To: Design office
Subject: Servo motor for our packaging and handling axes

We build packaging and handling machines and need an AC servo motor to drive one axis directly, without a brake. We expect to take 5,000 a year. Space is short, and one fitter has to lift the motor into place.

Our servo drives stay. They run on 400 to 480 V, give 13.7 A continuously and 44 A at peak, and are set up for ten poles. They read a single-turn absolute encoder (sine/cosine and RS-485, 7 to 12 V) and a PTC temperature input. Our cables end in M23 x 1 plugs, one for power and one for signals. On different machines each must leave forwards, backwards or to either side.

We need 19.5 N m at standstill, 12.3 N m at 3,000 rpm and 60 N m at peak. That is in air of 40 °C, on a steel plate of 350 x 350 x 10 mm. Rotor inertia must not pass 15 kg cm². The belt pulls 1,680 N at the middle of the shaft end, with 336 N of thrust; the bearings should last 18,000 hours at that load and 3,000 rpm.

The machine side is fixed: a flange to the IEC FF165 pattern, 140 mm square, with a 130 j6 pilot 3.5 mm high and four 11 mm holes on a 165 mm circle. The M10 cap screws go in from the motor's side. The shaft end is 24 k6 x 50 mm, smooth, with an M8 centre hole. We also need an outside bonding point for an M4 cable lug.

Limits are 18 kg, 310 mm behind the mounting face without plugs, and 125 mm from the shaft axis on the connector side with plugs. Protection is IP65. The shaft seal must be renewable with the motor closed.

Your works is a motor and metalworking shop. Its pressure die casting only suits thin walls, and its blanking press frees one piece a stroke. Please aim for a works cost of 400 euros.

# The design

**What the numbers ask for**

At 3,000 rpm, 12.3 N m is 12.3 x 314 = 3.9 kW. Ten poles turn the flux at 250 Hz, so iron loss matters. The belt's 1,680 N acts 25 mm in front of the flange and sets the front bearing. The peak of 60 N m sets the magnetic circuit and the fits that carry torque.

**Rotor diameter against length**

Torque follows bore² x length. The 140 mm frame fixes the outside of the stator, so I compare three bores at equal torque:

| Bore x stack | Inertia, kg cm² | Reach behind the flange | Verdict |
|---|---|---|---|
| 55 x 154 mm | lower | 323 mm | too long |
| 65 x 110 mm | 13.5 | 279 mm | taken |
| 75 x 83 mm | about 17 | 252 mm | over 15 |

Of the 13.5, the core and magnets make about 10.3. They scale with bore⁴ x length.

**Twelve teeth, one coil each**

Twelve teeth suit ten poles. Each coil goes round one tooth, so the winding ends stay short, and the layout repeats across the axis, so the side pull balances. Cogging repeats every 6° (60 times a turn). The rotor therefore has two packs offset by 3°.

The coils have 53 turns of 1.0 mm wire, two in series and two such pairs in parallel, in star. This gives 60 V a phase at 1,000 rpm:

- Between phases that is 104 V per 1,000 rpm, or 312 V at 3,000 rpm. With the winding's drop at 12.3 N m it is √(316² + 65²) = 323 V, inside the 400 V supply.
- Torque is 3 x 60 / 104.7 = 1.72 N m per ampere before the teeth saturate.
- With saturation I estimate 19.5 N m at 12.5 A, and 61 N m at 44 A with the magnets at 100 °C.

**Choices that the shop, the cost and the room decide**

| Question | Taken | Loses | Why |
|---|---|---|---|
| Stator sheet | one ring with twelve teeth, needle-wound | separate teeth, which pack more copper | 314 x 5,000 = 1.6 million strokes a year, against 18.8 million |
| Middle housing | sawn extrusion | cast barrel | one outline from end to end comes straight from the extrusion; a casting needs a core, and 0.75° of draft over 186.5 mm adds 2.4 mm a side |
| End housings | gravity die castings | pressure die castings | the screw ridges are over 15 mm thick in the front shield |
| Connectors | rotatable elbows | straight sockets | a straight socket sends its cable outwards, where only 55 mm is free between the connector face and the limit |

The slots are shaped for the needle. The mouth is 4.8 mm wide and a 4.2 mm lane stays open between the coils, for a needle of 3.2 x 10 mm. Copper fills only 28% of the slot, which is the price of the one-piece ring.

**Keeping the magnets on and the stator still**

Twenty crowned magnets are glued to flats, under a 0.3 mm glass bandage. A 30.7 g magnet pulls 0.0307 x 314² x 0.029 = 88 N at 3,000 rpm. Ten of them put 10 x 88 / 2π = 140 N into the tape, or 9 MPa, where woven glass in epoxy bears well over 100. The running gap is 0.6 mm.

The housing is shrunk on with 0.2 mm of interference. At 180 °C it opens by 0.48 mm, which leaves 0.28 mm to slide over a cold stack. Aluminium outgrows the stack by 0.0015 mm a kelvin, so at 120 °C 0.05 mm is left. I estimate that this still holds 800 N m. At the thermistors' 130 °C the widest bore leaves 0.01 mm, or about 160 N m against the 60 N m peak, so no pins or adhesive are needed.

**Bearings, thrust and growth**

The bearing centres are 187.5 mm apart, and the load hangs 50 mm in front of the first. The front bearing carries 1,680 x 237.5 / 187.5 = 2,130 N. A 6307 (33.2 kN) lasts (33,200 / 2,130)³ x 10⁶ / 180,000 = 21,000 hours. Thrust and spring don't shorten this: 436 / 2,130 = 0.2, and with C3 clearance they count only above about 0.3. A 6306 would reach about 13,000 and fail. The rear 6205 (14 kN) carries 448 N and lasts 170,000.

The front bearing locates the shaft, so the driven end doesn't wander. A plate clamps its outer ring with an estimated 2 kN against 336 N of thrust. The rear 6205 slides against a 100 N wave spring, because the housing outgrows the shaft by 190 x 11.8 x 10⁻⁶ x 80 = 0.18 mm when 80 K warmer. An O-ring in its seat keeps the outer ring from creeping round.

**Keeping water out**

Three housing spigots and two connector bases have O-rings. The shaft has a two-lip seal in a separate carrier. The carrier is pressed in with sealant and closes a 70 mm opening, through which the front bearing's shim and circlip are fitted. The seal itself comes out forwards.

**Pieces and how they are made**

| Pieces | Material | Process |
|---|---|---|
| Front shield, rear housing, rear cover | A356 | gravity die-cast, machined |
| Stator housing | 6063-T6 | extruded, sawn, bored |
| Shaft | C45 | turned, seal track hardened, ground |
| Stator sheets (314) | M270-35A, 0.35 mm | progressive die |
| Rotor sheets (220) | M400-50A, 0.5 mm; their flux is steady | compound die |
| End caps, slot wedges, connection ring | PBT-GF30 V0 | injection-moulded |
| Slot liners | polyester film and fleece | die-cut, folded hot |
| Phase bars, star bar | copper | stamped |
| Rotor end plates, seal carrier | 6061-T6 | turned from tube |
| Bandage rings | 304 | turned from tube |
| Clamp plate | S355 | stamped, zinc plated |
| Torque arm | 301 spring strip | stamped, bent |

Bearings, encoder, connectors, magnets, thermistors and seals are bought.

**Power leads that cross no housing joint**

The coil tails rise through a moulded ring into three phase bars and a star bar. Ribs between the bars give at least 8 mm of surface path, where 5 is asked at 500 V. Three 2 mm² leads run from the bars to the power connector on the same housing, and the earth lead ends on a rib inside it. A collar keeps the leads off the shaft.

Three thermistors lie in slots whose two coils share a phase. Their leads rise through a tower to a plug beside the encoder. The signal connector sits on the rear housing.

**Putting it together, and taking it apart**

1. Bond the stack, insulate and wind it, add the ring and bars, solder and impregnate.
2. Shrink the housing on. A fork on the ring finds the earth rib and sets the angle.
3. Fit the power connector and solder its leads while the rear is open. Then fit the rear housing.
4. Press the finished rotor into the front bearing and shield. Bring it into the stator between press centres, which take the magnets' pull.
5. Fit the seal carrier, encoder and cover.

For a new front bearing, the encoder is pushed off its taper with an M5 screw, and the shield comes out with the rotor. Press centres must hold the rotor here too, as the magnets' pull could otherwise snap it back onto the fitter's fingers. The clamp screws lie outside the rotor's diameter, so a key reaches them.

**Check against the brief**

| Target | Verdict |
|---|---|
| 19.5 N m at standstill | to be tested; estimated at 12.5 of 13.7 A |
| 12.3 N m at 3,000 rpm, 40 °C | to be tested; winding estimated at 111 to 117 °C, thermistors trip at 130 |
| 60 N m peak | to be tested; only about 1 N m spare when warm, and a shortfall would need a longer stack |
| Inertia 15 kg cm² | met by calculation, 13.5 |
| 18,000 hours | met by calculation for fatigue, 21,000; the grease's life at running temperature has to be worked out before release |
| 18 kg | met, 16.3; cast-iron housings would add over 6 |
| 310 mm long | met, 279 with the signal elbow turned back |
| 125 mm from the axis | met: elbow lid at 109.5; plug axis at 96.5, so a plug 30 mm across reaches 111.5 |
| Cable directions | met for each connector alone, missed for two pairs that clash: signal forwards with power across its path, and power backwards with signal across its path. A plug that passes over the other elbow would reach 109.5 + 30 = 139.5 mm, so before release the buyer must say whether any machine needs either pair |
| Flange, shaft end, M10 access | met: pilot 130 j6 x 3.5, four 11 mm holes on 165, end 24 k6 x 50 with M8; 1.8 mm beside a 16 mm screw head |
| Drive, encoder, PTC, plugs | met: ten poles; single-turn, sine/cosine and RS-485, 7 to 12 V; three PTCs in series; two M23 x 1 |
| Bonding point | met; with a 1 mm lug the M4 screw holds by 6.1 mm |
| IP65 | to be tested |
| Seal renewed with the motor closed | met: its 38 mm seat is open to the front, and its 28 mm bore passes the 24 mm shaft end |
| 400 euros | not costed, which must be done before release; the one-piece stator sheet and the extruded housing serve it |

Two hazards stay open. The stator's grip ends near 155 °C, or 140 °C with the widest bore, so the thermistors protect the fit as well as the winding. A changed encoder also needs its commutation angle set again, in the torque arm's slots, before the axis runs. The repair instructions are still to be written, and must ask for this, for connected thermistors and for the press centres before release.

The model's connectors still clash in the two pairs above. If a machine needs either pair, another place for one of the connectors has to be worked out.

design.py (build123d, millimetres) builds the pieces and their assembly, and ends with product, the parts list, where each made piece names the folder of its shop programs. Its other words: bodies: what moves as one, the first standing still; joins: how the copies of a body hold; joints: a tree, each at 0 in the pose drawn; after: joints that move first; holds_by: the pair that keeps a setting, or hand, or load; flexible: thin and springy; stops: copies that meet at the end of a range; cables: drawn only; order: each copy with the way it comes from, and how far; show: about six seconds of the product at work; stands: false if it is held, hung or bolted down; mounted: what a wall, door or bench holds; in_place: wound, tied or threaded where it sits; carries: the load of its use; yearly: how many are made in a year; spec: the ratings, loads, sizes and flows of such a product; drives: what moves each axis. Part 1 of 2:

FILE: design.py
"""AC servo motor, 140 mm flange, two stacks: 19.5 N m at standstill, 3,000 rpm, ten poles, absolute encoder, no brake.

The motor's own frame has z along the shaft, from the mounting face to the rear, and y toward the connectors.
"""
import functools
import math

from build123d import *


# Flange, to IEC 60072 FF165: pilot 130 j6, four holes for M10
FRAME, FLANGE_T, FLANGE_R = 140, 12, 10
PILOT_D, PILOT_H, PILOT_BORE = 130, 3.5, 122
BOLT_CIRCLE, BOLT_HOLE = 165, 11
DISH_D, DISH_DEPTH = 96, 5

# Section of the body: three crowned sides, a flat for the connectors, and a notch behind each mounting hole
CROWN, CROWN_R = 69.9, 150
FLAT_W, FLAT_FALL = 72, 34  # width of the flat, and the angle at which its edges fall away
NOTCH, LAND_R, RIDGE_R, ROOT_R = 48.5, 72.5, 4, 1.5
PAD, PAD_FROM, PAD_RAMP, PAD_RISE = 69, 16, 18, 8  # the two flat pads of the rear housing

# Seams, from the mounting face
HOUSING_Z, REAR_Z, COVER_Z, LENGTH = 30, 216.5, 258.5, 272.5
HOUSING_L, REAR_L, COVER_L = REAR_Z - HOUSING_Z, COVER_Z - REAR_Z, LENGTH - COVER_Z
COVER_RIM, COVER_WALL = 7, 3
DOME_W, DOME_KNEE, DOME_TOE, DOME_TOE_W, DOME_LEAN = 92, -20, -52, 56, 10  # raised middle of the cover

# Castings
STOCK = 1  # on faces that are machined
DRAFT, LONG_DRAFT, CORE_DRAFT = 1.2, 0.75, 2.5
WALL, RIB_T, CAST_R = 4, 3.5, 1.5
FRONT_FLOOR, FRONT_HUB_R, FRONT_RIBS, FRONT_RIB_TOP = 10.5, 45, 8, 28
REAR_HUB_R, REAR_HUB_FROM, REAR_HUB_TO, REAR_RIBS, REAR_RIB_H, REAR_ROOT_R = 31, -13, 9.5, 6, 6, 2

# The three housing joints: a spigot with an O-ring, squeezed by a quarter. The front one is wider, so that the stator passes
FRONT_JOINT_D, JOINT_D, SPIGOT_PLAY, SPIGOT_L, SPIGOT_BORE = 132, 128, 0.05, 7, 119
FRONT_SEAL_ID, SEAL_ID, SEAL_CORD, SEAL_GROOVE_DEPTH, SEAL_GROOVE_W, SEAL_GROOVE_AT = 128, 125, 2, 1.5, 2.65, 2.2
HOUSING_BORE, SOCKET_L = 124, 8  # the bore as extruded, and the depth of a spigot's socket
PRY_ANGLES, PRY_W, PRY_DEPTH, PRY_FROM = (45, 225), 6, 2, 67  # two notches outside the seal, where a screwdriver levers the cover off

# M5 screws in the ridges. These and all other screws are set with thread-locking adhesive or have a lock washer.
SCREW_NEAR, SCREW_FAR = 42, 57.5
SCREW_HOLE, SCREW_SINK_D, SCREW_SINK = 5.5, 9.5, 5.5
FLANGE_SCREW_L, REAR_SCREW_L, COVER_SCREW_L = 35, 50, 16
HOUSING_THREAD, COVER_THREAD = 15, 11
FLANGE_SCREWS = [(i * a, j * b) for a, b in ((SCREW_NEAR, SCREW_FAR), (SCREW_FAR, SCREW_NEAR)) for i in (-1, 1) for j in (-1, 1)]
REAR_SCREWS = [(i * a, b) for a, b in ((SCREW_NEAR, SCREW_FAR), (SCREW_FAR, -SCREW_NEAR)) for i in (-1, 1)]
COVER_SCREWS = [at for at in FLANGE_SCREWS if at not in REAR_SCREWS]
MOUNTING_HOLES = [(i * BOLT_CIRCLE / math.sqrt(8), j * BOLT_CIRCLE / math.sqrt(8)) for i in (-1, 1) for j in (-1, 1)]
FRONT_DOWEL, REAR_DOWEL = (-31, 63.5), (31, 63.5)  # each clocks a shield on the housing
DOWEL_D, DOWEL_L, DOWEL_HOLE, DOWEL_PLAY, DOWEL_TIGHT = 4, 12, 7, 0.1, 0.02
PITCH = {2.5: 0.45, 3: 0.5, 4: 0.7, 5: 0.8, 8: 1.25}

# Bearings: bore, outside, width, outside of the inner ring, size and number of the balls. The front one locates the shaft.
# Both lie behind the shaft seal, so their own seals don't rub, and run cool.
# 1,680 N on the shaft end put 2,130 N on the 6307 (C = 33.2 kN): 21,000 hours at 3,000 rpm.
FRONT_BEARING, FRONT_BEARING_Z = (35, 80, 21, 49.5, 13.5, 8), 14.5  # 6307
REAR_BEARING, REAR_BEARING_Z = (25, 52, 15, 33.6, 7.9, 9), 205  # 6205
JOURNAL_OVER, FRONT_SEAT_TIGHT, BORE_OVER = 0.01, 0.01, 0.015  # k5 on the shaft, M6 at the front, H7 at the rear
FRONT_LIP_D, REAR_LIP_D = 70, 24
# The front outer ring stands proud of its hub. Four screws bend a steel plate down onto the hub, so that it presses the ring
# on its shoulder with about 2 kN, hot or cold, against 336 N of thrust
CLAMP_D, CLAMP_T, CLAMP_PROUD, CLAMP_AT, CLAMP_HOLE, CLAMP_SCREW_L, CLAMP_THREAD, CLAMP_BOSS_D = 105, 2.5, 0.2, 46, 4.5, 10, 8.5, 10
CLAMP_ANGLES = (0, 90, 180, 270)  # each head stands between two coil ends
SHAFT_CLIP_T, SHAFT_CLIP_GROOVE, SHAFT_CLIP_SLOT = 1.5, 33, 1.6  # DIN 471 35 x 1.5
SHIM_ID, SHIM_OD, SHIM_T = 35.1, 45, 0.5  # DIN 988, picked so that the circlip has no play
WAVE_OD, WAVE_ID, WAVE_T, WAVE_H, WAVE_ROOM = 51.6, 43.5, 0.6, 2.8, 2.4  # 4.4 high when free, about 100 N in its room
# An O-ring in the rear seat keeps the sliding outer ring from creeping round, and holds the wave spring in
CREEP_CORD, CREEP_GROOVE_DEPTH, CREEP_GROOVE_W, CREEP_Z = 1.5, 1.2, 2, 208.5
CARRIER_D, CARRIER_HUB, CARRIER_HUB_FOOT, CARRIER_HUB_H = 80, 48, 52, 4
CARRIER_T, CARRIER_TIGHT, CARRIER_LIP, CARRIER_LIP_T, CARRIER_RECESS = 5, 0.09, 33, 1.5, 40
LIP_SEAL_D, LIP_SEAL_OD, LIP_SEAL_W, LIP_SEAL_SUNK = 28, 38, 5, 0.8  # it can be renewed from the front, with the motor shut

# Stator
STACK_Z, STACK_L = 55, 110
STATOR_SHEET = 0.35  # thin, so that the iron stays cool at the rated speed
STATOR_LAYERS = int(STACK_L / STATOR_SHEET)  # bonded and pressed to the stack's length
STACK_END = STACK_Z + STACK_L
TEETH, SEAT_D, STATOR_BORE = 12, 128, 65
# The housing is shrunk on at 180 C. It outgrows the stack by 0.0015 a kelvin, so it grips up to 155 C (140 C at the top of H6).
# At 120 C the seat holds 800 N m and 12 kN; cold, the housing's wall bears about 90 MPa.
STATOR_TIGHT = 0.2
TOOTH_W, SHOE_BACK, SHOE_TIP, SHOE_W, SLOT_FLOOR, SLOT_R = 11, 34.2, 32.8, 12.6, 56.5, 0.75
PEG_AT, PEG_D, PEG_L, PEG_PLAY = 59.5, 3, 5, 0.15
LINER_T, LINER_FLAP, LINER_OVER = 0.25, 1.6, 4  # 4 of creepage from wire to iron, at the stack's ends and at the slot's mouth
COIL_IN, COIL_OUT, COIL_GAP, COIL_BEND = 36.4, 56.1, 4.2, 1.2  # the gap passes a carbide needle of 3.2 x 10, with 0.5 to spare a side
COIL_SENSE = (1, -1, -1, 1) * 3  # tooth by tooth, from phase bar to star bar: 1 is wound clockwise as seen from the bore, -1 the other way
WEB_T, WEB_END, WEB_DRAFT, WEDGE_BACK = 1.3, 57.5, 0.5, 35.6  # a wedge shuts each slot, and its web parts the two coils
SADDLE_H = LINER_OVER + COIL_BEND
CAP_T, CAP_IN_T, CAP_IN_H, CAP_OUT_W, CAP_OUT_H, CAP_FOOT_W, CAP_FOOT_TO = 1.8, 3, 9, 26, 15, 7, 61.5
CAP_SLOT_W, CAP_SLOT_H, CAP_SLOT_AT, MOULD_DRAFT = 2, 2, 6, 1
TOOTH_ANGLES = [(k + 0.5) * 360 / TEETH for k in range(TEETH)]
SLOT_ANGLES = [k * 360 / TEETH for k in range(TEETH)]

# Connection ring with three phase bars and a star bar
RING_Z = STACK_END + CAP_OUT_H
RING_ID, RING_OD, RING_T, RING_SKIRT, RING_SKIRT_T, RING_POCKET = 56, 123, 3, 4, 1.5, 1
GUARD_H, GUARD_T, GUARD_LEAN = 21.5, 2.4, 0.5  # a collar that keeps the leads off the shaft
BAR_W, BAR_T, BAR_PLAY, BAR_R, BAR_OFFSET, STAR_R = 3.6, 1, 0.2, 48.5, 5, 37
# Ribs stand between the bars: 8 and more of creepage, where IEC 60664-1 asks 5 at 500 V.
BARRIER_T, BARRIER_H, BARRIER_AT, BARRIER_FROM, BARRIER_ARC = 1.6, 4, 3.2, -12, 92
TAIL_D, TAIL_HOLE, TAIL_WAY, LEAD_HOLE = 1.1, 1.4, 2.4, 2
PHASE_ANGLES = TOOTH_ANGLES[::4]
STAR_ANGLES = TOOTH_ANGLES[1::2]
FORK_FROM, FORK_L, FORK_T, FORK_H, FORK_PLAY = 57.2, 3.6, 2.4, 12, 0.3  # it straddles the housing's earth rib, and clocks the stator as it goes in

# A thermistor for each phase, in a slot whose two coils are of that phase. Its own sheath, a closed cap and sleeved leads
# insulate it doubly from the winding (IEC 61800-5-1)
SENSOR_ANGLES, SENSOR_R, SENSOR_W, SENSOR_T, SENSOR_L = SLOT_ANGLES[1:6:2], 48.5, 5, 2.2, 12
SENSOR_CAP_T, SENSOR_CAP_OVER, SENSOR_LEAD_D = 0.4, 5, 2
# Their leads rise in a tower of the ring, through the bearing wall, to a socket in the encoder's room
TOWER_ANGLE, TOWER_R, TOWER_D, TOWER_BORE, TOWER_DRAFT, TOWER_HOLE, TOWER_END = SENSOR_ANGLES[1], 54, 10, 7.1, 0.5, 10.5, 223
JACK_D, JACK_L, JACK_RIM_D, JACK_RIM_T, JACK_PLUG_D, JACK_PLUG_IN, JACK_GRIP_D, JACK_GRIP_L = 6.4, 6, 8.5, 1, 4.4, 4, 7, 10

# Rotor
POLES, ROWS, SKEW = 10, 2, 3
ROTOR_SHEET = 0.5
ROTOR_LAYERS = int(STACK_L / ROTOR_SHEET)
CORE_FLAT, CORE_NIB, CORE_BORE, CORE_TIGHT = 26.6, 28.6, 34, 0.05
# Holes lower the inertia, to 13.5 kg cm2. They lie half the skew off the poles: the rear pack is turned over, and pins through both packs set the skew.
CORE_HOLE, CORE_HOLE_AT = 6, 21.5
MAGNET_W, MAGNET_T, MAGNET_CROWN, MAGNET_PLAY, MAGNET_END_PLAY = 16, 5, 30, 0.1, 0.5
PACK_L = STACK_L / ROWS
MAGNET_L = PACK_L - MAGNET_END_PLAY
ROTOR_R = CORE_FLAT + MAGNET_T
BANDAGE_T = 0.3
PLATE_T, PLATE_L, PLATE_RIM_R, PLATE_RIM_T, PLATE_SLOPE = 4, 8.5, 30.6, 2.5, 2.5
PLATE_TIGHT = 0.09  # 0.05 of it is left at 120 C
PLATE_BORE = CORE_BORE + CORE_TIGHT - PLATE_TIGHT
BAND_R, BAND_L, BAND_LIP, BAND_BORE, BAND_TIGHT = 31.8, 5.5, 1, 57, 0.06

# Shaft: end 24 k6 x 50 with a centre hole to DIN 332 DS M8
SHAFT_D, SHAFT_L, CENTRE_THREAD, CENTRE_DEPTH = 24, 50, 8, 19
TRACK_END, COLLAR_D, NECK_D, STUB_D, SHAFT_END = 9.5, 44, 32, 20, 231
RELIEF_W, RELIEF_DEPTH = 1.6, 0.3  # beside each ground shoulder
TAPER_D, TAPER_L, TAPER_SLOPE, TAPER_THREAD = 9.25, 10, 0.1, 8  # 1:10, for the encoder

# Encoder and its torque arm
ENCODER_D, ENCODER_L, ENCODER_SHAFT_D, ENCODER_SCREW_L, ENCODER_SEAT, ENCODER_HOLES = 36.5, 27, 12, 40, 23, 14.5
FORCING_D, FORCING_THREAD, FORCING_WAY = 5, 5, 5.1  # the taper holds itself: an M5 screw in place of the M4 one pushes it off
SOCKET_AT, PLUG_W, PLUG_H, PLUG_L, PLUG_IN, PLUG_TIGHT = 16, 11, 5, 9, 4, 0.05
ARM_T, ARM_R, ARM_CRANK, ARM_CRANK_AT, ARM_W, ARM_REACH, ARM_BORE = 0.3, 1.2, 4, 26, 16, 41, 22
ARM_HOLE, ARM_SLOT_W, ARM_SLOT_L = 2.7, 3.4, 9
POST_AT, POST_D, POST_TOP, POST_THREAD = 36, 8, 13, 6.5
ARM_Z = REAR_Z + POST_TOP + ARM_CRANK

# M23 x 1 angled connectors
POWER_AT, FEEDBACK_AT = (22, 194), (-22, 236)  # across the flat, and from the mounting face
BASE_W, BASE_T, BASE_HOLES, BASE_NECK_D, BASE_H, BASE_BORE = 28, 3.5, 22.6, 24, 10, 19
BASE_SEAL_ID, BASE_SEAL_CORD, BASE_SEAL_GROOVE = 21, 1.5, 1.15
ELBOW_D, ELBOW_H, ELBOW_SHOULDER, ELBOW_REACH, ELBOW_THREAD_D, ELBOW_WAY = 26, 39.5, 21, 43, 23, 15.5
ELBOW_AXIS, ELBOW_BARREL_D, ELBOW_EDGE = ELBOW_H - ELBOW_D / 2, 25.5, 2
INSERT_D, INSERT_FROM, INSERT_L, PIN_L = 19, 15, 18, 7
SWIVEL, LUG_ANGLE, LUG_H = 270, 20, 1.5
WINDOW_D, WINDOW_DEPTH, BASE_THREAD = 17, 17, 5.4
SPOT_W, SPOT_R, SPOT_DEPTH = 30, 4.5, 1.2  # levels the cast face under a base
BOSS_AT, BOSS_D, BOSS_TOP = (FEEDBACK_AT[0] + BASE_HOLES / 2, 62.5), 8, 33.5  # keeps two of its screw holes blind
BUSH_D, BUSH_T, BUSH_L = 17.3, 1.5, 16.5  # lines each window
DUST_CAP_D, DUST_CAP_L, DUST_CAP_T, DUST_CAP_R = 26, 22, 1.5, 5
SLEEVE_D, SLEEVE_L, SLEEVE_T, SLEEVE_FLARE_D, SLEEVE_FLARE_L, SLEEVE_Z = 30, 67.5, 1, 42, 8, 0.5

# Earth points
EARTH_Z, EARTH_SPOT_D = 12, 9
EARTH_SCREW_L, EARTH_THREAD = 16, 8.5  # long enough for a cable lug between the washers
EARTH_POST_H, EARTH_WASHER_T, LOCK_WASHER_T = 6, 1, 0.9
# The earth lead ends on a rib inside the stator housing, beside the power window
EARTH_RIB_ANGLE, EARTH_RIB_W, EARTH_RIB_Z = 30, 8, 188
LUG_R, LUG_Z, LUG_SPOT_D, LUG_T, LUG_THREAD = 59.3, 202, 9, 0.8, 7.5

LABEL_T = 0.15
NAMEPLATE_L, NAMEPLATE_W, NAMEPLATE_Z = 74, 35, 179
WARNING_SIDE, WARNING_AT = 25, (20, 238)
TEST_MARK_D, TEST_MARK_AT = 14, (-4, 238)
NOTICE_D, NOTICE_AT = 21, (10, 68)

LOW = (Align.CENTER, Align.CENTER, Align.MIN)


def polar(radius, angle):
    return radius * math.cos(math.radians(angle)), radius * math.sin(math.radians(angle))


def half_section(points):
    """The closed outline (radius, z) of a round piece."""
    with BuildSketch(Plane.XZ) as sketch:
        with BuildLine():
            Polyline(*points, close=True)
        make_face()
    return sketch.sketch


def annulus(inner, outer, z0, z1):
    return half_section([(inner, z0), (outer, z0), (outer, z1), (inner, z1)])


def facing_front(z):
    """A sketch plane at z that looks toward the shaft end, with y kept."""
    return Plane((0, 0, z), (-1, 0, 0), (0, 0, -1))


def on_flat(x, z, sunk=0.0):
    """A plane on the connector face, its x toward the shaft end."""
    return Plane((x, FRAME / 2 - sunk, z), (0, 0, -1), (0, 1, 0))


def drilled(thread, length):
    """How deep the core hole goes under a thread of this length."""
    return length + 1.6 * PITCH[thread]


def tapped_hole(thread, length):
    """A blind thread, from z = 0 down, with its core hole and the drill's point."""
    core, depth = (thread - PITCH[thread]) / 2, drilled(thread, length)
    with BuildPart() as hole:
        revolve(half_section([(0, 0), (thread / 2, 0), (thread / 2, -length), (core, -length), (core, -depth), (0, -depth - core * math.tan(math.radians(20)))]), Axis.Z)
    return hole.part


# ---------------------------------------------------------------- housing

def body_section(pads=False):
    half, fall = FRAME / 2, math.tan(math.radians(FLAT_FALL)) * (FRAME - FLAT_W) / 2
    with BuildSketch() as section:
        Circle(LAND_R)
        Rectangle(2 * NOTCH, FRAME)
        Rectangle(FRAME, 2 * NOTCH)
        for centre in ((CROWN - CROWN_R, 0), (CROWN_R - CROWN, 0), (0, CROWN_R - CROWN)):
            with Locations(centre):
                Circle(CROWN_R, mode=Mode.INTERSECT)
        Polygon((-half, -half), (half, -half), (half, half - fall), (FLAT_W / 2, half), (-FLAT_W / 2, half), (-half, half - fall), align=None, mode=Mode.INTERSECT)
        if pads:
            with Locations((0, -(NOTCH + PAD_FROM) / 2)):
                Rectangle(2 * PAD, NOTCH - PAD_FROM)
        on_notch = [v for v in section.vertices() if abs(min(abs(v.X), abs(v.Y)) - NOTCH) < 0.01]
        fillet([v for v in on_notch if math.hypot(v.X, v.Y) > LAND_R + 1], RIDGE_R)
        fillet([v for v in section.vertices() if abs(math.hypot(v.X, v.Y) - LAND_R) < 0.01], ROOT_R)
    return section.sketch


def spigot_profile(seam, way, d):
    """The turned outside of a spigot that stands on the face at z = seam, from its tip to the rim."""
    r = (d - SPIGOT_PLAY) / 2
    return [(radius, seam + way * s) for radius, s in ((SPIGOT_BORE / 2 - 1, SPIGOT_L), (r - 0.5, SPIGOT_L), (r, SPIGOT_L - 1), (r, 0), (BOLT_CIRCLE / 2 + 3, 0))]


def seal_groove(seam, way):
    return sorted(seam + way * s for s in (SEAL_GROOVE_AT, SEAL_GROOVE_AT + SEAL_GROOVE_W))


def socket_profile(face, way, d, bore):
    """The bore that takes a spigot, from its lead-in to its shoulder."""
    return [(radius, face + way * s) for radius, s in ((d / 2 + 0.6, 0), (d / 2, 1.5), (d / 2, SOCKET_L), (bore / 2, SOCKET_L))]


def beyond(profile, z):
    """What a turning tool clears between a profile and the plane at z."""
    return half_section([*profile, (profile[-1][0], z), (profile[0][0], z)])


def within(profile):
    """What a boring tool clears inside a profile."""
    return half_section([*profile, (0, profile[-1][1]), (0, profile[0][1])])


def cast_spigot(seam, way, d):
    lean = SPIGOT_L * math.tan(math.radians(CORE_DRAFT))
    tip = seam + way * (SPIGOT_L + STOCK)
    return half_section([(SPIGOT_BORE / 2, seam), (d / 2 + STOCK + lean, seam), (d / 2 + STOCK, tip), (SPIGOT_BORE / 2 + lean, tip)])


def front_hub_outline():
    """The bearing hub, with a boss for each screw of the clamp plate."""
    with BuildSketch() as hub:
        Circle(FRONT_HUB_R)
        with Locations(*CLAMP_SCREWS):
            Circle(CLAMP_BOSS_D / 2)
        fillet([v for v in hub.vertices() if min(abs(v.X), abs(v.Y)) > 1], 2 * CAST_R)
    return hub.sketch


def rib_pockets(outer, ribs):
    """The pockets between the hub's radial ribs."""
    with BuildSketch() as pockets:
        Circle(outer)
        add(front_hub_outline(), mode=Mode.SUBTRACT)
        with PolarLocations(outer / 2, ribs):
            Rectangle(outer + 2, RIB_T, mode=Mode.SUBTRACT)
        on_rib = lambda v: min(abs(v.X), abs(v.Y), abs(abs(v.X) - abs(v.Y)) / math.sqrt(2)) < RIB_T / 2 + 0.01
        fillet([v for v in pockets.vertices() if on_rib(v)], 2 * CAST_R)
    return pockets.sketch


FRONT_SEAT_R, FRONT_SEAT_END = (FRONT_BEARING[1] - FRONT_SEAT_TIGHT) / 2, FRONT_BEARING_Z + FRONT_BEARING[2]
FRONT_HUB_END = FRONT_SEAT_END - CLAMP_PROUD
CLAMP_SCREWS = [polar(CLAMP_AT, angle) for angle in CLAMP_ANGLES]
FLANGE_PROFILE = [(PILOT_BORE / 2 - 1, -PILOT_H), (PILOT_D / 2 - 0.5, -PILOT_H), (PILOT_D / 2, 0.5 - PILOT_H), (PILOT_D / 2, 0), (FRAME * 0.7, 0)]
CARRIER_SEAT_PROFILE = [
    (DISH_D / 2, DISH_DEPTH - STOCK - 0.5), (DISH_D / 2, DISH_DEPTH), (CARRIER_D / 2 + 0.4, DISH_DEPTH), (CARRIER_D / 2, DISH_DEPTH + 0.4),
    (CARRIER_D / 2, DISH_DEPTH + CARRIER_T), (FRONT_LIP_D / 2, DISH_DEPTH + CARRIER_T)]
FRONT_BORE_PROFILE = [
    (CLAMP_D / 2 + 1, FRONT_HUB_END + STOCK + 0.5), (CLAMP_D / 2 + 1, FRONT_HUB_END), (FRONT_SEAT_R + 0.4, FRONT_HUB_END), (FRONT_SEAT_R, FRONT_HUB_END - 1),
    (FRONT_SEAT_R, FRONT_BEARING_Z), (FRONT_LIP_D / 2, FRONT_BEARING_Z), (FRONT_LIP_D / 2, DISH_DEPTH + CARRIER_T - STOCK - 0.5)]


def front_shield_casting():
    wall, floor = SPIGOT_BORE / 2, DISH_DEPTH - STOCK
    with BuildPart() as casting:
        with BuildSketch(Plane.XY.offset(-STOCK)):
            RectangleRounded(FRAME, FRAME, FLANGE_R)
        extrude(amount=FLANGE_T + STOCK, taper=LONG_DRAFT)
        extrude(Plane.XY.offset(-STOCK) * body_section(), HOUSING_Z + 2 * STOCK, taper=LONG_DRAFT)
        revolve(cast_spigot(HOUSING_Z, 1, FRONT_JOINT_D), Axis.Z)
        revolve(half_section([(0, 0), (PILOT_D / 2 + STOCK + 0.2, 0), (PILOT_D / 2 + STOCK, -PILOT_H - STOCK), (0, -PILOT_H - STOCK)]), Axis.Z)
        # the dish inside the pilot
        with BuildSketch(Plane.XZ) as dish:
            Polygon((0, -PILOT_H - STOCK), (PILOT_BORE / 2, -PILOT_H - STOCK), (PILOT_BORE / 2 - 1, floor - 2), (DISH_D / 2, floor), (0, floor), align=None)
            fillet(dish.vertices().sort_by(Axis.X)[-2], 4)
        revolve(axis=Axis.Z, mode=Mode.SUBTRACT)
        # the bearing hub, tied to the wall by ribs
        revolve(half_section([(0, FRONT_RIB_TOP), (wall - 0.1, FRONT_RIB_TOP), (wall + 0.03, HOUSING_Z + STOCK), (0, HOUSING_Z + STOCK)]), Axis.Z, mode=Mode.SUBTRACT)
        extrude(facing_front(FRONT_RIB_TOP) * rib_pockets(wall - 0.4, FRONT_RIBS), FRONT_RIB_TOP - FRONT_FLOOR, taper=CORE_DRAFT, mode=Mode.SUBTRACT)
        fillet(casting.edges().filter_by_position(Axis.Z, FRONT_FLOOR - 0.01, FRONT_FLOOR + 0.01), CAST_R)
        extrude(Plane.XY.offset(FRONT_RIB_TOP) * front_hub_outline(), FRONT_HUB_END + STOCK - FRONT_RIB_TOP, taper=CORE_DRAFT)
    return casting.part


def make_front_shield():
    with BuildPart() as shield:
        add(front_shield_casting())
        revolve(beyond(FLANGE_PROFILE, -2 * PILOT_H), Axis.Z, mode=Mode.SUBTRACT)
        revolve(within(CARRIER_SEAT_PROFILE), Axis.Z, mode=Mode.SUBTRACT)
        revolve(within(FRONT_BORE_PROFILE), Axis.Z, mode=Mode.SUBTRACT)
        with Locations(Plane.XY.offset(FRONT_HUB_END)), Locations(*CLAMP_SCREWS):
            add(tapped_hole(4, CLAMP_THREAD), mode=Mode.SUBTRACT)
        revolve(beyond(spigot_profile(HOUSING_Z, 1, FRONT_JOINT_D), STACK_Z), Axis.Z, mode=Mode.SUBTRACT)
        revolve(annulus(FRONT_JOINT_D / 2 - SEAL_GROOVE_DEPTH, FRAME, *seal_groove(HOUSING_Z, 1)), Axis.Z, mode=Mode.SUBTRACT)
        with Locations(*MOUNTING_HOLES):
            Hole(BOLT_HOLE / 2)
        with Locations(*FLANGE_SCREWS):
            Hole(SCREW_HOLE / 2)
            Cylinder(SCREW_SINK_D / 2, SCREW_SINK, align=LOW, mode=Mode.SUBTRACT)
        with Locations((*FRONT_DOWEL, HOUSING_Z)):
            Hole((DOWEL_D + DOWEL_PLAY) / 2, DOWEL_HOLE)
        with Locations(on_flat(0, EARTH_Z, SPOT_DEPTH)):
            Cylinder(EARTH_SPOT_D / 2, 2 * SPOT_DEPTH, align=LOW, mode=Mode.SUBTRACT)
            add(tapped_hole(4, EARTH_THREAD), mode=Mode.SUBTRACT)
    return shield.part


def make_clamp_plate():
    with BuildPart() as plate:
        with BuildSketch():
            Circle(CLAMP_D / 2)
            Circle(FRONT_LIP_D / 2, mode=Mode.SUBTRACT)
            with Locations(*CLAMP_SCREWS):
                Circle(CLAMP_HOLE / 2, mode=Mode.SUBTRACT)
        extrude(amount=CLAMP_T)
    return plate.part


# The end of the stator's seat and its shoulder are cut from the rear, a little wider, so that run-out leaves no step in the stack's way.
# Behind the shoulder the earth rib is cut away for the coil ends
SEAT_L, SEAT_RELIEF, SEAT_RELIEF_L, COIL_ROOM_R = STACK_END - HOUSING_Z, 0.05, 8.5, 62.3
STATOR_SEAT_PROFILE = [*socket_profile(0, 1, FRONT_JOINT_D, SEAT_D + 1), (SEAT_D / 2, SOCKET_L + 1.5), (SEAT_D / 2, SEAT_L - SEAT_RELIEF_L + 1)]
HOUSING_GROOVES = [(COIL_ROOM_R, SEAT_L, EARTH_RIB_Z - HOUSING_Z), (SEAT_D / 2 + SEAT_RELIEF, SEAT_L - SEAT_RELIEF_L, SEAT_L)]  # radius, from, to
HOUSING_SOCKET_PROFILE = socket_profile(HOUSING_L, -1, JOINT_D, HOUSING_BORE)
LUG_AT = polar(LUG_R, EARTH_RIB_ANGLE)


def housing_bore():
    """As extruded, with the earth rib."""
    with BuildSketch() as bore:
        Circle(HOUSING_BORE / 2)
        with PolarLocations(LUG_R + EARTH_RIB_W, 1, EARTH_RIB_ANGLE):
            SlotCenterToCenter(2 * EARTH_RIB_W, EARTH_RIB_W, mode=Mode.SUBTRACT)
        fillet([v for v in bore.vertices() if math.hypot(v.X, v.Y) > LUG_R + 1 and v.Y > 1], 0.5)
    return bore.sketch


def connector_holes():
    """The window and the four threads under a connector's base."""
    with BuildPart() as holes:
        Cylinder(WINDOW_D / 2, WINDOW_DEPTH, align=(Align.CENTER, Align.CENTER, Align.MAX))
        with GridLocations(BASE_HOLES, BASE_HOLES, 2, 2):
            add(tapped_hole(3, BASE_THREAD))
    return holes.part


def make_stator_housing():
    with BuildPart() as housing:
        extrude(body_section(), HOUSING_L)
        extrude(housing_bore(), HOUSING_L, mode=Mode.SUBTRACT)
        revolve(within(STATOR_SEAT_PROFILE), Axis.Z, mode=Mode.SUBTRACT)
        for radius, start, end in HOUSING_GROOVES:
            revolve(annulus(0, radius, start, end), Axis.Z, mode=Mode.SUBTRACT)
        revolve(within(HOUSING_SOCKET_PROFILE), Axis.Z, mode=Mode.SUBTRACT)
        with Locations((*LUG_AT, LUG_Z - HOUSING_Z)):
            Cylinder(LUG_SPOT_D / 2, REAR_Z - LUG_Z, align=LOW, mode=Mode.SUBTRACT)
            add(tapped_hole(4, LUG_THREAD), mode=Mode.SUBTRACT)
        with Locations(facing_front(0)), Locations(*FLANGE_SCREWS):
            add(tapped_hole(5, HOUSING_THREAD), mode=Mode.SUBTRACT)
        with Locations(Plane.XY.offset(HOUSING_L)), Locations(*REAR_SCREWS):
            add(tapped_hole(5, HOUSING_THREAD), mode=Mode.SUBTRACT)
        with Locations((*FRONT_DOWEL, 0), (*REAR_DOWEL, HOUSING_L)):
            Cylinder((DOWEL_D - DOWEL_TIGHT) / 2, DOWEL_L + 0.8, mode=Mode.SUBTRACT)
            Cylinder(DOWEL_D / 2 - 0.1, 2 * DOWEL_HOLE, mode=Mode.SUBTRACT)
        with Locations(on_flat(POWER_AT[0], POWER_AT[1] - HOUSING_Z)):
            add(connector_holes(), mode=Mode.SUBTRACT)
    return housing.part


REAR_SEAT_R, REAR_SEAT_END = (REAR_BEARING[1] + BORE_OVER) / 2, REAR_BEARING_Z + REAR_BEARING[2] + WAVE_ROOM - REAR_Z
REAR_BORE_PROFILE = [(REAR_SEAT_R + 0.8, REAR_HUB_FROM), (REAR_SEAT_R, REAR_HUB_FROM + 0.8), (REAR_SEAT_R, REAR_SEAT_END), (REAR_LIP_D / 2, REAR_SEAT_END), (REAR_LIP_D / 2, REAR_HUB_TO + 1)]
COVER_SOCKET_PROFILE = socket_profile(REAR_L, -1, JOINT_D, HOUSING_BORE)
POSTS = [(-POST_AT, 0), (POST_AT, 0)]
CREEP_GROOVE = (REAR_SEAT_R + CREEP_GROOVE_DEPTH, CREEP_Z - REAR_Z - CREEP_GROOVE_W / 2, CREEP_Z - REAR_Z + CREEP_GROOVE_W / 2)  # radius, from, to
TOWER_AT = polar(TOWER_R, TOWER_ANGLE)


def rear_housing_casting():
    back, room = REAR_L + STOCK, JOINT_D / 2 - STOCK
    with BuildPart() as casting:
        extrude(facing_front(back) * body_section(pads=True), back + STOCK, taper=LONG_DRAFT)
        # the pads run out in a ramp toward the stator housing
        with BuildSketch(Plane.XZ):
            Polygon((PAD - PAD_RISE, -STOCK), (PAD + 1, -STOCK), (PAD + 1, PAD_RAMP), align=None)
            mirror(about=Plane.YZ)
        extrude(amount=FRAME / 2, mode=Mode.SUBTRACT)
        extrude(facing_front(back) * body_section(), back + STOCK, taper=LONG_DRAFT)
        # the encoder's room, with the back of the bearing hub and the posts of the torque arm
        with BuildSketch(Plane.XZ) as chamber:
            Polygon((0, back), (0, REAR_HUB_TO), (REAR_HUB_R - 1, REAR_HUB_TO), (REAR_HUB_R, WALL), (room - 1.2, WALL), (room, back), align=None)
            fillet([v for v in chamber.vertices() if v.X > 0 and v.Y < back - 1], CAST_R)
        revolve(axis=Axis.Z, mode=Mode.SUBTRACT)
        with BuildSketch(Plane.XY.offset(WALL)), Locations(*POSTS):
            Circle(POST_D / 2 + 0.4)
        extrude(amount=POST_TOP + STOCK - WALL, taper=CORE_DRAFT)
        with Locations((*BOSS_AT, WALL)):
            Cone(BOSS_D / 2, BOSS_D / 2 - 0.8, BOSS_TOP - WALL, align=LOW)
        # the stator's side: spigot, bearing hub and ribs
        revolve(cast_spigot(0, -1, JOINT_D), Axis.Z)
        revolve(half_section([(0, 0), (REAR_HUB_R + 0.6, 0), (REAR_HUB_R, REAR_HUB_FROM - STOCK), (0, REAR_HUB_FROM - STOCK)]), Axis.Z)
        with BuildSketch(facing_front(0)), PolarLocations((REAR_HUB_R + SPIGOT_BORE / 2) / 2, REAR_RIBS):
            Rectangle(SPIGOT_BORE / 2 - REAR_HUB_R + 3, RIB_T)
        extrude(amount=REAR_RIB_H, taper=CORE_DRAFT)
        roots = casting.edges().filter_by_position(Axis.Z, -STOCK - 0.01, -STOCK + 0.01)
        fillet([edge for edge in roots if math.hypot((edge @ 0.5).X, (edge @ 0.5).Y) < SPIGOT_BORE / 2 + 0.5], REAR_ROOT_R)
    return casting.part


def make_rear_housing():
    with BuildPart() as housing:
        add(rear_housing_casting())
        revolve(beyond(spigot_profile(0, -1, JOINT_D), 2 * REAR_HUB_FROM), Axis.Z, mode=Mode.SUBTRACT)
        revolve(annulus(JOINT_D / 2 - SEAL_GROOVE_DEPTH, FRAME, *seal_groove(0, -1)), Axis.Z, mode=Mode.SUBTRACT)
        revolve(annulus(0, REAR_HUB_R + 1, 2 * REAR_HUB_FROM, REAR_HUB_FROM), Axis.Z, mode=Mode.SUBTRACT)
        revolve(within(REAR_BORE_PROFILE), Axis.Z, mode=Mode.SUBTRACT)
        revolve(annulus(0, *CREEP_GROOVE), Axis.Z, mode=Mode.SUBTRACT)
        revolve(annulus(0, FRAME, REAR_L, REAR_L + 1), Axis.Z, mode=Mode.SUBTRACT)
        revolve(within(COVER_SOCKET_PROFILE), Axis.Z, mode=Mode.SUBTRACT)
        with Locations(Plane.XY.offset(REAR_L)):
            with Locations(*REAR_SCREWS):
                CounterBoreHole(SCREW_HOLE / 2, SCREW_SINK_D / 2, SCREW_SINK)
            with Locations(*COVER_SCREWS):
                add(tapped_hole(5, COVER_THREAD), mode=Mode.SUBTRACT)
        with Locations(Plane.XY.offset(POST_TOP)), Locations(*POSTS):
            Cylinder(POST_D, 1, align=LOW, mode=Mode.SUBTRACT)
            add(tapped_hole(3, POST_THREAD), mode=Mode.SUBTRACT)
        with BuildSketch(Plane.XY.offset(REAR_L)), PolarLocations(PRY_FROM + 2 * PRY_W, len(PRY_ANGLES), PRY_ANGLES[0]):
            SlotOverall(4 * PRY_W, PRY_W)
        extrude(amount=-PRY_DEPTH, mode=Mode.SUBTRACT)
        with Locations((*REAR_DOWEL, 0)):
            Cylinder((DOWEL_D + DOWEL_PLAY) / 2, DOWEL_HOLE, align=LOW, mode=Mode.SUBTRACT)
        with Locations(TOWER_AT):
            Hole(TOWER_HOLE / 2)
        with BuildSketch(on_flat(FEEDBACK_AT[0], FEEDBACK_AT[1] - REAR_Z, SPOT_DEPTH)):
            RectangleRounded(SPOT_W, SPOT_W, SPOT_R)
        extrude(amount=2 * SPOT_DEPTH, mode=Mode.SUBTRACT)
        with Locations(on_flat(FEEDBACK_AT[0], FEEDBACK_AT[1] - REAR_Z, SPOT_DEPTH)):
            add(connector_holes(), mode=Mode.SUBTRACT)
    return housing.part


def dome_outline(inset):
    side, top, toe = DOME_W / 2 - inset, FRAME / 2 - 0.3 - inset, DOME_TOE + inset
    fall = math.tan(math.radians(FLAT_FALL)) * (DOME_W - FLAT_W) / 2
    half = [(DOME_TOE_W / 2 - inset / 2, toe), (side, DOME_KNEE), (side, top - fall), (FLAT_W / 2 - inset, top)]
    with BuildSketch() as outline:
        Polygon(*half, *[(-x, y) for x, y in reversed(half)], align=None)
        fillet(outline.vertices(), RIDGE_R)
    return outline.sketch


def above_dome(drop):
    """What lies behind the cover's back, which is level on the connector side and falls in an arc to the rim."""
    top = COVER_L - drop
    with BuildSketch(Plane.YZ) as outside:
        with BuildLine():
            arc = TangentArc((0, top), (DOME_TOE - 4, COVER_RIM + 0.5 - drop), tangent=(-1, 0))
            Polyline(arc @ 1, (DOME_TOE - 4, 2 * COVER_L), (FRAME, 2 * COVER_L), (FRAME, top), arc @ 0)
        make_face()
    return outside.sketch


def cover_casting():
    with BuildPart() as room:
        extrude(Plane.XY.offset(COVER_RIM - COVER_WALL) * dome_outline(COVER_WALL + 1), COVER_L - COVER_RIM + 0.5, taper=DOME_LEAN)
        extrude(above_dome(COVER_WALL), FRAME / 2, both=True, mode=Mode.SUBTRACT)
        Cone(SPIGOT_BORE / 2 - 1, SPIGOT_BORE / 2 - 2, COVER_L, align=LOW, mode=Mode.INTERSECT)
        with Locations((0, 0, -STOCK)):
            Cone(SPIGOT_BORE / 2 + 0.03, SPIGOT_BORE / 2 - 0.3, COVER_RIM - COVER_WALL + STOCK, align=LOW)
    with BuildPart() as casting:
        extrude(Plane.XY.offset(COVER_RIM) * dome_outline(0), COVER_L - COVER_RIM + 0.5, taper=DOME_LEAN)
        extrude(above_dome(0), FRAME / 2, both=True, mode=Mode.SUBTRACT)
        extrude(Plane.XY.offset(-STOCK) * body_section(pads=True), COVER_RIM + STOCK, taper=DRAFT)
        revolve(cast_spigot(0, -1, JOINT_D), Axis.Z)
        add(room.part, mode=Mode.SUBTRACT)
    return casting.part


def make_rear_cover():
    with BuildPart() as cover:
        add(cover_casting())
        revolve(beyond(spigot_profile(0, -1, JOINT_D), -2 * SPIGOT_L), Axis.Z, mode=Mode.SUBTRACT)
        revolve(annulus(JOINT_D / 2 - SEAL_GROOVE_DEPTH, FRAME, *seal_groove(0, -1)), Axis.Z, mode=Mode.SUBTRACT)
        with Locations(*COVER_SCREWS):
            Hole(SCREW_HOLE / 2)
    return cover.part


CARRIER_R = (CARRIER_D + CARRIER_TIGHT) / 2
LIP_SEAL_SEAT = LIP_SEAL_SUNK + LIP_SEAL_W - CARRIER_HUB_H
CARRIER_OUTSIDE = [(CARRIER_HUB / 2, -CARRIER_HUB_H), (CARRIER_HUB_FOOT / 2, 0), (CARRIER_R, 0), (CARRIER_R, CARRIER_T - 0.8), (CARRIER_R - 0.4, CARRIER_T)]
CARRIER_INSIDE = [
    (LIP_SEAL_OD / 2 + 0.4, -CARRIER_HUB_H), (LIP_SEAL_OD / 2, 1 - CARRIER_HUB_H), (LIP_SEAL_OD / 2, LIP_SEAL_SEAT), (CARRIER_LIP / 2, LIP_SEAL_SEAT),
    (CARRIER_LIP / 2, LIP_SEAL_SEAT + CARRIER_LIP_T), (CARRIER_RECESS / 2, LIP_SEAL_SEAT + CARRIER_LIP_T), (CARRIER_RECESS / 2, CARRIER_T)]


def make_seal_carrier():
    """It lies flat on a shoulder and stays in when the shield is drawn off its bearing; it can then be pressed out from behind."""
    with BuildPart() as carrier:
        revolve(half_section(CARRIER_OUTSIDE + CARRIER_INSIDE[::-1]), Axis.Z)
    return carrier.part


# ---------------------------------------------------------------- stator

def slot_wall(points):
    """Points given on a tooth (along it, across it), as both walls of the slot that lies on the x axis."""
    c, s = polar(1, 180 / TEETH)
    lower = [(x * c + y * s, y * c - x * s) for x, y in points]
    return [*lower, (SLOT_FLOOR / c, 0), *[(x, -y) for x, y in reversed(lower)]]


SLOT = slot_wall([(STATOR_BORE / 2 - 2, SHOE_W / 2 - 0.6), (SHOE_TIP, SHOE_W / 2), (SHOE_BACK, TOOTH_W / 2), (SLOT_FLOOR, TOOTH_W / 2)])
SHOE_ANGLE = math.atan2((SHOE_W - TOOTH_W) / 2, SHOE_BACK - SHOE_TIP)
LINER = slot_wall([(SHOE_BACK - LINER_FLAP * math.cos(SHOE_ANGLE), TOOTH_W / 2 + LINER_FLAP * math.sin(SHOE_ANGLE)), (SHOE_BACK, TOOTH_W / 2), (SLOT_FLOOR, TOOTH_W / 2)])
LINER_L = STACK_L + 2 * LINER_OVER


def slot_outline():
    with BuildSketch() as slot:
        with BuildLine():
            Polyline(*SLOT, close=True)
        make_face()
        fillet([v for v in slot.vertices() if v.X > SLOT[1][0] + 0.1], SLOT_R)
    return slot.sketch


def make_stator_lamination():
    slot = slot_outline()
    with BuildPart() as lamination:
        with BuildSketch():
            Circle((SEAT_D + STATOR_TIGHT) / 2)
            Circle(STATOR_BORE / 2, mode=Mode.SUBTRACT)
            with PolarLocations(0, TEETH):
                add(slot, mode=Mode.SUBTRACT)
            with PolarLocations(PEG_AT, TEETH, TOOTH_ANGLES[0]):
                Circle(PEG_D / 2, mode=Mode.SUBTRACT)  # for the stacking jig, and then for the end caps
        extrude(amount=STATOR_SHEET)
    return lamination.part


def make_slot_liner():
    with BuildPart() as liner:
        with BuildSketch():
            with BuildLine():
                FilletPolyline(*LINER, radius=SLOT_R)
                offset(amount=LINER_T, side=Side.LEFT)
            make_face()
        extrude(amount=LINER_L, dir=(0, 0, 1))
    return liner.part


WINDOW_W = TOOTH_W + 2 * LINER_T


# The wedge's head lies on the liner's flaps and walls: points along and across a tooth, and then in the slot
WEDGE_FLANK = [(SHOE_BACK - s * math.cos(SHOE_ANGLE) + LINER_T * math.sin(SHOE_ANGLE), TOOTH_W / 2 + s * math.sin(SHOE_ANGLE) + LINER_T * math.cos(SHOE_ANGLE)) for s in (1.1, 0.3)]
WEDGE_HEAD = slot_wall([*WEDGE_FLANK, (SHOE_BACK + 0.3, WINDOW_W / 2), (WEDGE_BACK, WINDOW_W / 2)])[:4]
WEDGE_AT = WEDGE_HEAD[-1][0]


def make_slot_wedge():
    """Its z points into the slot. The web lies along one coil, and leaves room for a thermistor on the other."""
    half = [(across, along - WEDGE_AT) for along, across in WEDGE_HEAD]
    with BuildPart() as wedge:
        extrude(half_section([*half, *[(-x, z) for x, z in reversed(half)]]), LINER_L / 2, both=True)
        with BuildSketch(), Locations(((WEB_T - COIL_GAP) / 2, 0)):
            Rectangle(WEB_T, LINER_L - 0.4)
        extrude(amount=WEB_END - WEDGE_AT, taper=WEB_DRAFT)
    return wedge.part


def make_end_cap():
    """It has the width of its tooth, so that the liners' ends lie along it."""
    lean = SADDLE_H * math.tan(math.radians(MOULD_DRAFT))
    with BuildPart() as cap:
        with BuildSketch(Plane.YZ.offset(COIL_IN - 1)) as saddle:
            Polygon((-TOOTH_W / 2, 0), (TOOTH_W / 2, 0), (TOOTH_W / 2 - lean, SADDLE_H), (lean - TOOTH_W / 2, SADDLE_H), align=None)
            fillet(saddle.vertices().group_by(Axis.Y)[-1], COIL_BEND)
        extrude(amount=SLOT_FLOOR - COIL_IN + 2)
        with BuildSketch(), Locations((COIL_IN - 0.1 - CAP_IN_T / 2, 0)):
            Rectangle(CAP_IN_T, TOOTH_W - 0.4)
        extrude(amount=CAP_IN_H, taper=MOULD_DRAFT)
        with BuildSketch(), Locations(((COIL_IN + COIL_OUT) / 2, 0)):
            RectangleRounded(COIL_OUT - COIL_IN, TOOTH_W - 2 * CAP_T, 1)
        extrude(amount=SADDLE_H - CAP_T, taper=2 * MOULD_DRAFT, mode=Mode.SUBTRACT)
        with BuildSketch(), Locations((SLOT_FLOOR + CAP_T / 2, 0)):
            RectangleRounded(CAP_T, CAP_OUT_W, 0.5)
        extrude(amount=CAP_OUT_H, taper=MOULD_DRAFT)
        with BuildSketch(Plane.YZ.offset(SLOT_FLOOR)), Locations((-CAP_SLOT_AT, CAP_OUT_H - CAP_SLOT_H), (CAP_SLOT_AT, CAP_OUT_H - CAP_SLOT_H)):
            Polygon((-CAP_SLOT_W / 2, 0), (CAP_SLOT_W / 2, 0), (CAP_SLOT_W / 2 + 0.3, CAP_SLOT_H), (-CAP_SLOT_W / 2 - 0.3, CAP_SLOT_H), align=None)  # the wire is hooked in these
        extrude(amount=CAP_T, mode=Mode.SUBTRACT)
        with BuildSketch(), Locations(((SLOT_FLOOR + 0.5 + CAP_FOOT_TO) / 2, 0)):
            Rectangle(CAP_FOOT_TO - SLOT_FLOOR - 0.5, CAP_FOOT_W)
        extrude(amount=CAP_T, taper=MOULD_DRAFT)
        with Locations((PEG_AT, 0, -PEG_L)):
            Cylinder((PEG_D - PEG_PLAY) / 2, PEG_L, align=LOW)
        chamfer(cap.edges().group_by(Axis.Z)[0], 0.4)
    return cap.part


def coil_build(x):
    """How thick the winding lies at x along its tooth: it fills the slot up to the needle's gap."""
    return x * math.tan(math.pi / TEETH) - COIL_GAP / 2 / math.cos(math.pi / TEETH) - WINDOW_W / 2


def make_coil():
    # 53 turns of 1.0 wire (1.09 over the enamel), drawn as the room that they lie in, which takes 61 in square layers; copper is 28% of the slot.
    # Two coils in series, two pairs in parallel, in star: 106 turns x 1.63 mWb x 0.933 x 4.44 x 83.3 Hz = 60 V a phase,
    # or 104 V between phases, at 1,000 rpm; 0.65 ohm and 6.7 mH.
    with BuildPart() as coil:
        for x in (COIL_IN, COIL_OUT):
            with BuildSketch(Plane.YZ.offset(x)):
                RectangleRounded(WINDOW_W + 2 * coil_build(x), STACK_L + 2 * (SADDLE_H + coil_build(x)), COIL_BEND + coil_build(x))
        loft(ruled=True)
        with BuildSketch(Plane.YZ.offset(COIL_IN)):
            RectangleRounded(WINDOW_W, STACK_L + 2 * SADDLE_H, COIL_BEND)
        extrude(amount=COIL_OUT - COIL_IN, mode=Mode.SUBTRACT)
    return coil.part


def make_thermistor():
    with BuildPart() as sensor:
        with BuildSketch():
            RectangleRounded(SENSOR_W, SENSOR_T, 0.5)
        extrude(amount=SENSOR_L)
    return sensor.part


def make_sensor_cap():
    with BuildPart() as cap:
        with BuildSketch(Plane.XY.offset(-SENSOR_CAP_T)):
            RectangleRounded(SENSOR_W + 2 * SENSOR_CAP_T, SENSOR_T + 2 * SENSOR_CAP_T, 0.5 + SENSOR_CAP_T)
        extrude(amount=SENSOR_CAP_T + SENSOR_L + SENSOR_CAP_OVER)
        with BuildSketch():
            RectangleRounded(SENSOR_W, SENSOR_T, 0.5)
        extrude(amount=SENSOR_L + SENSOR_CAP_OVER, mode=Mode.SUBTRACT)
    return cap.part


def jack_outline(play):
    with BuildSketch() as outline:
        Circle((JACK_PLUG_D + play) / 2)
        with Locations((JACK_PLUG_D / 2, 0)):
            Rectangle(0.8 + play, 1 + play)  # the key
    return outline.sketch


def make_sensor_socket():
    with BuildPart() as socket:
        Cylinder(JACK_D / 2 - 0.02, JACK_L, align=(Align.CENTER, Align.CENTER, Align.MAX))
        chamfer(socket.edges().group_by(Axis.Z)[0], 0.3)
        Cylinder(JACK_RIM_D / 2, JACK_RIM_T, align=LOW)
        extrude(Plane.XY.offset(JACK_RIM_T) * jack_outline(0), -JACK_PLUG_IN, mode=Mode.SUBTRACT)
    return socket.part


def make_sensor_plug():
    with BuildPart() as plug:
        Cylinder(JACK_GRIP_D / 2, JACK_GRIP_L, align=LOW)
        chamfer(plug.edges().group_by(Axis.Z)[-1], 1)
        extrude(jack_outline(PLUG_TIGHT), 0.2 - JACK_PLUG_IN)
    return plug.part


# A phase bar is half a circle, set off centre, so that three of them nest in one plane.
PHASE_TAILS = [(BAR_R - BAR_OFFSET, 0), (-BAR_R - BAR_OFFSET, 0)]
PHASE_LEAD = (-BAR_OFFSET, BAR_R)
BAR_END = 3  # degrees past the last hole


def bar_arc(radius, start, arc, width):
    with BuildSketch() as outline:
        SlotArc(CenterArc((-BAR_OFFSET, 0), radius, start, arc, mode=Mode.PRIVATE), width)
    return outline.sketch


def phase_bar_outline(width):
    return bar_arc(BAR_R, -BAR_END, 180 + 2 * BAR_END, width)


def star_bar_outline(width):
    with BuildSketch() as outline:
        SlotArc(CenterArc((0, 0), STAR_R, STAR_ANGLES[0] - BAR_END, STAR_ANGLES[-1] - STAR_ANGLES[0] + 2 * BAR_END, mode=Mode.PRIVATE), width)
    return outline.sketch


def make_phase_bar():
    with BuildPart() as bar:
        extrude(phase_bar_outline(BAR_W), BAR_T, dir=(0, 0, 1))
        with Locations(*PHASE_TAILS):
            Hole(TAIL_HOLE / 2)
        with Locations(PHASE_LEAD):
            Hole(LEAD_HOLE / 2)
    return bar.part


def make_star_bar():
    with BuildPart() as bar:
        extrude(star_bar_outline(BAR_W), BAR_T, dir=(0, 0, 1))
        with Locations(*[polar(STAR_R, a) for a in STAR_ANGLES]):
            Hole(TAIL_HOLE / 2)
    return bar.part


TAIL_POINTS = [polar(x, a) for a in PHASE_ANGLES for x, _ in PHASE_TAILS] + [polar(STAR_R, a) for a in STAR_ANGLES]
LEAD_POINTS = [tuple(Vector(PHASE_LEAD).rotate(Axis.Z, a))[:2] for a in PHASE_ANGLES]


TOWER_H = TOWER_END - RING_Z
TOWER_TOP_R = TOWER_D / 2 - (TOWER_H - RING_T) * math.tan(math.radians(TOWER_DRAFT))
TOWER_OUTSIDE = [(TOWER_D / 2, RING_T), (TOWER_TOP_R, TOWER_H - 0.6), (TOWER_TOP_R - 0.3, TOWER_H)]
TOWER_WAY = [(TOWER_BORE / 2 + 1, 0), (TOWER_BORE / 2, 1), (JACK_D / 2, TOWER_H - JACK_L), (JACK_D / 2, TOWER_H)]

def make_connection_ring():
    outer, inner, lean = RING_OD / 2, RING_ID / 2, 0.1
    top, between = Plane.XY.offset(RING_T), (STAR_R + BAR_R - BAR_OFFSET) / 2
    with BuildPart() as ring:
        revolve(half_section([
            (inner, 0), (outer - RING_SKIRT_T, 0), (outer - RING_SKIRT_T + 0.4, -RING_SKIRT), (outer + lean, -RING_SKIRT), (outer - lean, RING_T),
            (inner + GUARD_T + 1, RING_T), (inner + GUARD_T, RING_T + 1), (inner + GUARD_T - GUARD_LEAN, GUARD_H), (inner + GUARD_LEAN, GUARD_H)]), Axis.Z)
        with BuildSketch(Plane.XY.offset(RING_T - RING_POCKET)):
            add(star_bar_outline(BAR_W + BAR_PLAY))
            with PolarLocations(0, len(PHASE_ANGLES), PHASE_ANGLES[0]):
                add(phase_bar_outline(BAR_W + BAR_PLAY))
        extrude(amount=RING_POCKET, dir=(0, 0, 1), mode=Mode.SUBTRACT)
        with Locations(*TAIL_POINTS):
            Hole(TAIL_WAY / 2)
        # a rib round the star bar, and one wherever two phase bars run side by side
        revolve(half_section([(between + side * (BARRIER_T / 2 - up * lean), RING_T + up * BARRIER_H) for side, up in ((-1, 0), (1, 0), (1, 1), (-1, 1))]), Axis.Z)
        with BuildSketch(top), PolarLocations(0, len(PHASE_ANGLES), PHASE_ANGLES[0]):
            add(bar_arc(BAR_R + BARRIER_AT, BARRIER_FROM, BARRIER_ARC, BARRIER_T))
        extrude(amount=BARRIER_H, taper=MOULD_DRAFT)
        with BuildSketch(top), PolarLocations(FORK_FROM + FORK_L / 2, 1, EARTH_RIB_ANGLE), GridLocations(0, EARTH_RIB_W + FORK_PLAY + FORK_T, 1, 2):
            Rectangle(FORK_L, FORK_T)
        extrude(amount=FORK_H, taper=MOULD_DRAFT)
        chamfer(ring.edges().filter_by_position(Axis.Z, RING_T + FORK_H - 0.01, RING_T + FORK_H + 0.01).filter_by(GeomType.LINE), 0.7)
        with Locations(TOWER_AT):
            add(revolve(within(TOWER_OUTSIDE), Axis.Z, mode=Mode.PRIVATE))
            add(revolve(within(TOWER_WAY), Axis.Z, mode=Mode.PRIVATE), mode=Mode.SUBTRACT)
    return ring.part


# ---------------------------------------------------------------- rotor

SEAT_FROM, SEAT_TO = STACK_Z - PLATE_T, STACK_END + PLATE_T
END_R, TRACK_R, CORE_R = (SHAFT_D + JOURNAL_OVER) / 2, LIP_SEAL_D / 2, (CORE_BORE + CORE_TIGHT) / 2
FRONT_JOURNAL_R, REAR_JOURNAL_R = (FRONT_BEARING[0] + JOURNAL_OVER) / 2, (REAR_BEARING[0] + JOURNAL_OVER) / 2
REAR_JOURNAL_END = REAR_BEARING_Z + REAR_BEARING[2] + 0.5
# From each end up to the collar
SHAFT_FRONT = [
    (END_R - 1, -SHAFT_L), (END_R, 1 - SHAFT_L), (END_R, 0), (TRACK_R - 0.6, 0), (TRACK_R, 1.5), (TRACK_R, TRACK_END),
    (FRONT_JOURNAL_R - 0.4, TRACK_END), (FRONT_JOURNAL_R, TRACK_END + 0.5), (FRONT_JOURNAL_R, FRONT_SEAT_END),
    (COLLAR_D / 2 - 0.5, FRONT_SEAT_END), (COLLAR_D / 2, FRONT_SEAT_END + 0.5), (COLLAR_D / 2, SEAT_FROM)]
SHAFT_REAR = [
    (STUB_D / 2 - 0.5, SHAFT_END), (STUB_D / 2, SHAFT_END - 0.5), (STUB_D / 2, REAR_JOURNAL_END), (REAR_JOURNAL_R - 0.5, REAR_JOURNAL_END),
    (REAR_JOURNAL_R, REAR_JOURNAL_END - 1), (REAR_JOURNAL_R, REAR_BEARING_Z), (NECK_D / 2 - 0.3, REAR_BEARING_Z), (NECK_D / 2, REAR_BEARING_Z - 0.3),
    (NECK_D / 2, SEAT_TO + 3), (CORE_R, SEAT_TO), (CORE_R, SEAT_FROM), (COLLAR_D / 2, SEAT_FROM)]
CLIP_Z = FRONT_BEARING_Z - SHIM_T - SHAFT_CLIP_T
# Root radius, from, to: the circlip's groove and five reliefs
SHAFT_GROOVES = [
    (END_R - RELIEF_DEPTH, -RELIEF_W, 0), (TRACK_R - RELIEF_DEPTH, TRACK_END - RELIEF_W, TRACK_END), (SHAFT_CLIP_GROOVE / 2, CLIP_Z, CLIP_Z + SHAFT_CLIP_SLOT),
    (FRONT_JOURNAL_R - RELIEF_DEPTH, FRONT_SEAT_END - RELIEF_W, FRONT_SEAT_END), (CORE_R - RELIEF_DEPTH, SEAT_FROM, SEAT_FROM + RELIEF_W),
    (REAR_JOURNAL_R - RELIEF_DEPTH, REAR_BEARING_Z, REAR_BEARING_Z + RELIEF_W)]
TAPER_FLOOR = SHAFT_END - TAPER_L - 1
TAPER_PROFILE = [(TAPER_D / 2, SHAFT_END), (TAPER_D / 2 - TAPER_SLOPE * (TAPER_L + 1) / 2, TAPER_FLOOR)]
CENTRE_MOUTH = 12.2


def make_shaft():
    with BuildPart() as shaft:
        revolve(half_section([(0, -SHAFT_L), *SHAFT_FRONT, *SHAFT_REAR[-2::-1], (0, SHAFT_END)]), Axis.Z)
        for root, start, end in SHAFT_GROOVES:
            revolve(annulus(root, COLLAR_D / 2, start, end), Axis.Z, mode=Mode.SUBTRACT)
        with Locations(facing_front(-SHAFT_L)):
            add(tapped_hole(CENTRE_THREAD, CENTRE_DEPTH), mode=Mode.SUBTRACT)
        with Locations((0, 0, -SHAFT_L)):
            Cone(CENTRE_MOUTH / 2, 0, CENTRE_MOUTH / 2 * math.sqrt(3), align=LOW, mode=Mode.SUBTRACT)
        revolve(within(TAPER_PROFILE), Axis.Z, mode=Mode.SUBTRACT)
        with Locations((0, 0, TAPER_FLOOR)):
            add(tapped_hole(4, TAPER_THREAD), mode=Mode.SUBTRACT)
    return shaft.part


def make_rotor_lamination():
    with BuildPart() as lamination:
        with BuildSketch():
            Circle(CORE_NIB)
            with PolarLocations(CORE_FLAT + MAGNET_T / 2, POLES):
                Rectangle(MAGNET_T, MAGNET_W + MAGNET_PLAY, mode=Mode.SUBTRACT)  # the nibs between the flats place the magnets
            Circle(CORE_BORE / 2, mode=Mode.SUBTRACT)
            with PolarLocations(CORE_HOLE_AT, POLES, SKEW / 2):
                Circle(CORE_HOLE / 2, mode=Mode.SUBTRACT)
        extrude(amount=ROTOR_SHEET)
    return lamination.part


def make_magnet():  # crowned against cogging
    with BuildPart() as magnet:
        with BuildSketch():
            Rectangle(MAGNET_T, MAGNET_W, align=(Align.MIN, Align.CENTER))
            with Locations((MAGNET_T - MAGNET_CROWN, 0)):
                Circle(MAGNET_CROWN, mode=Mode.INTERSECT)
        extrude(amount=MAGNET_L)
    return magnet.part
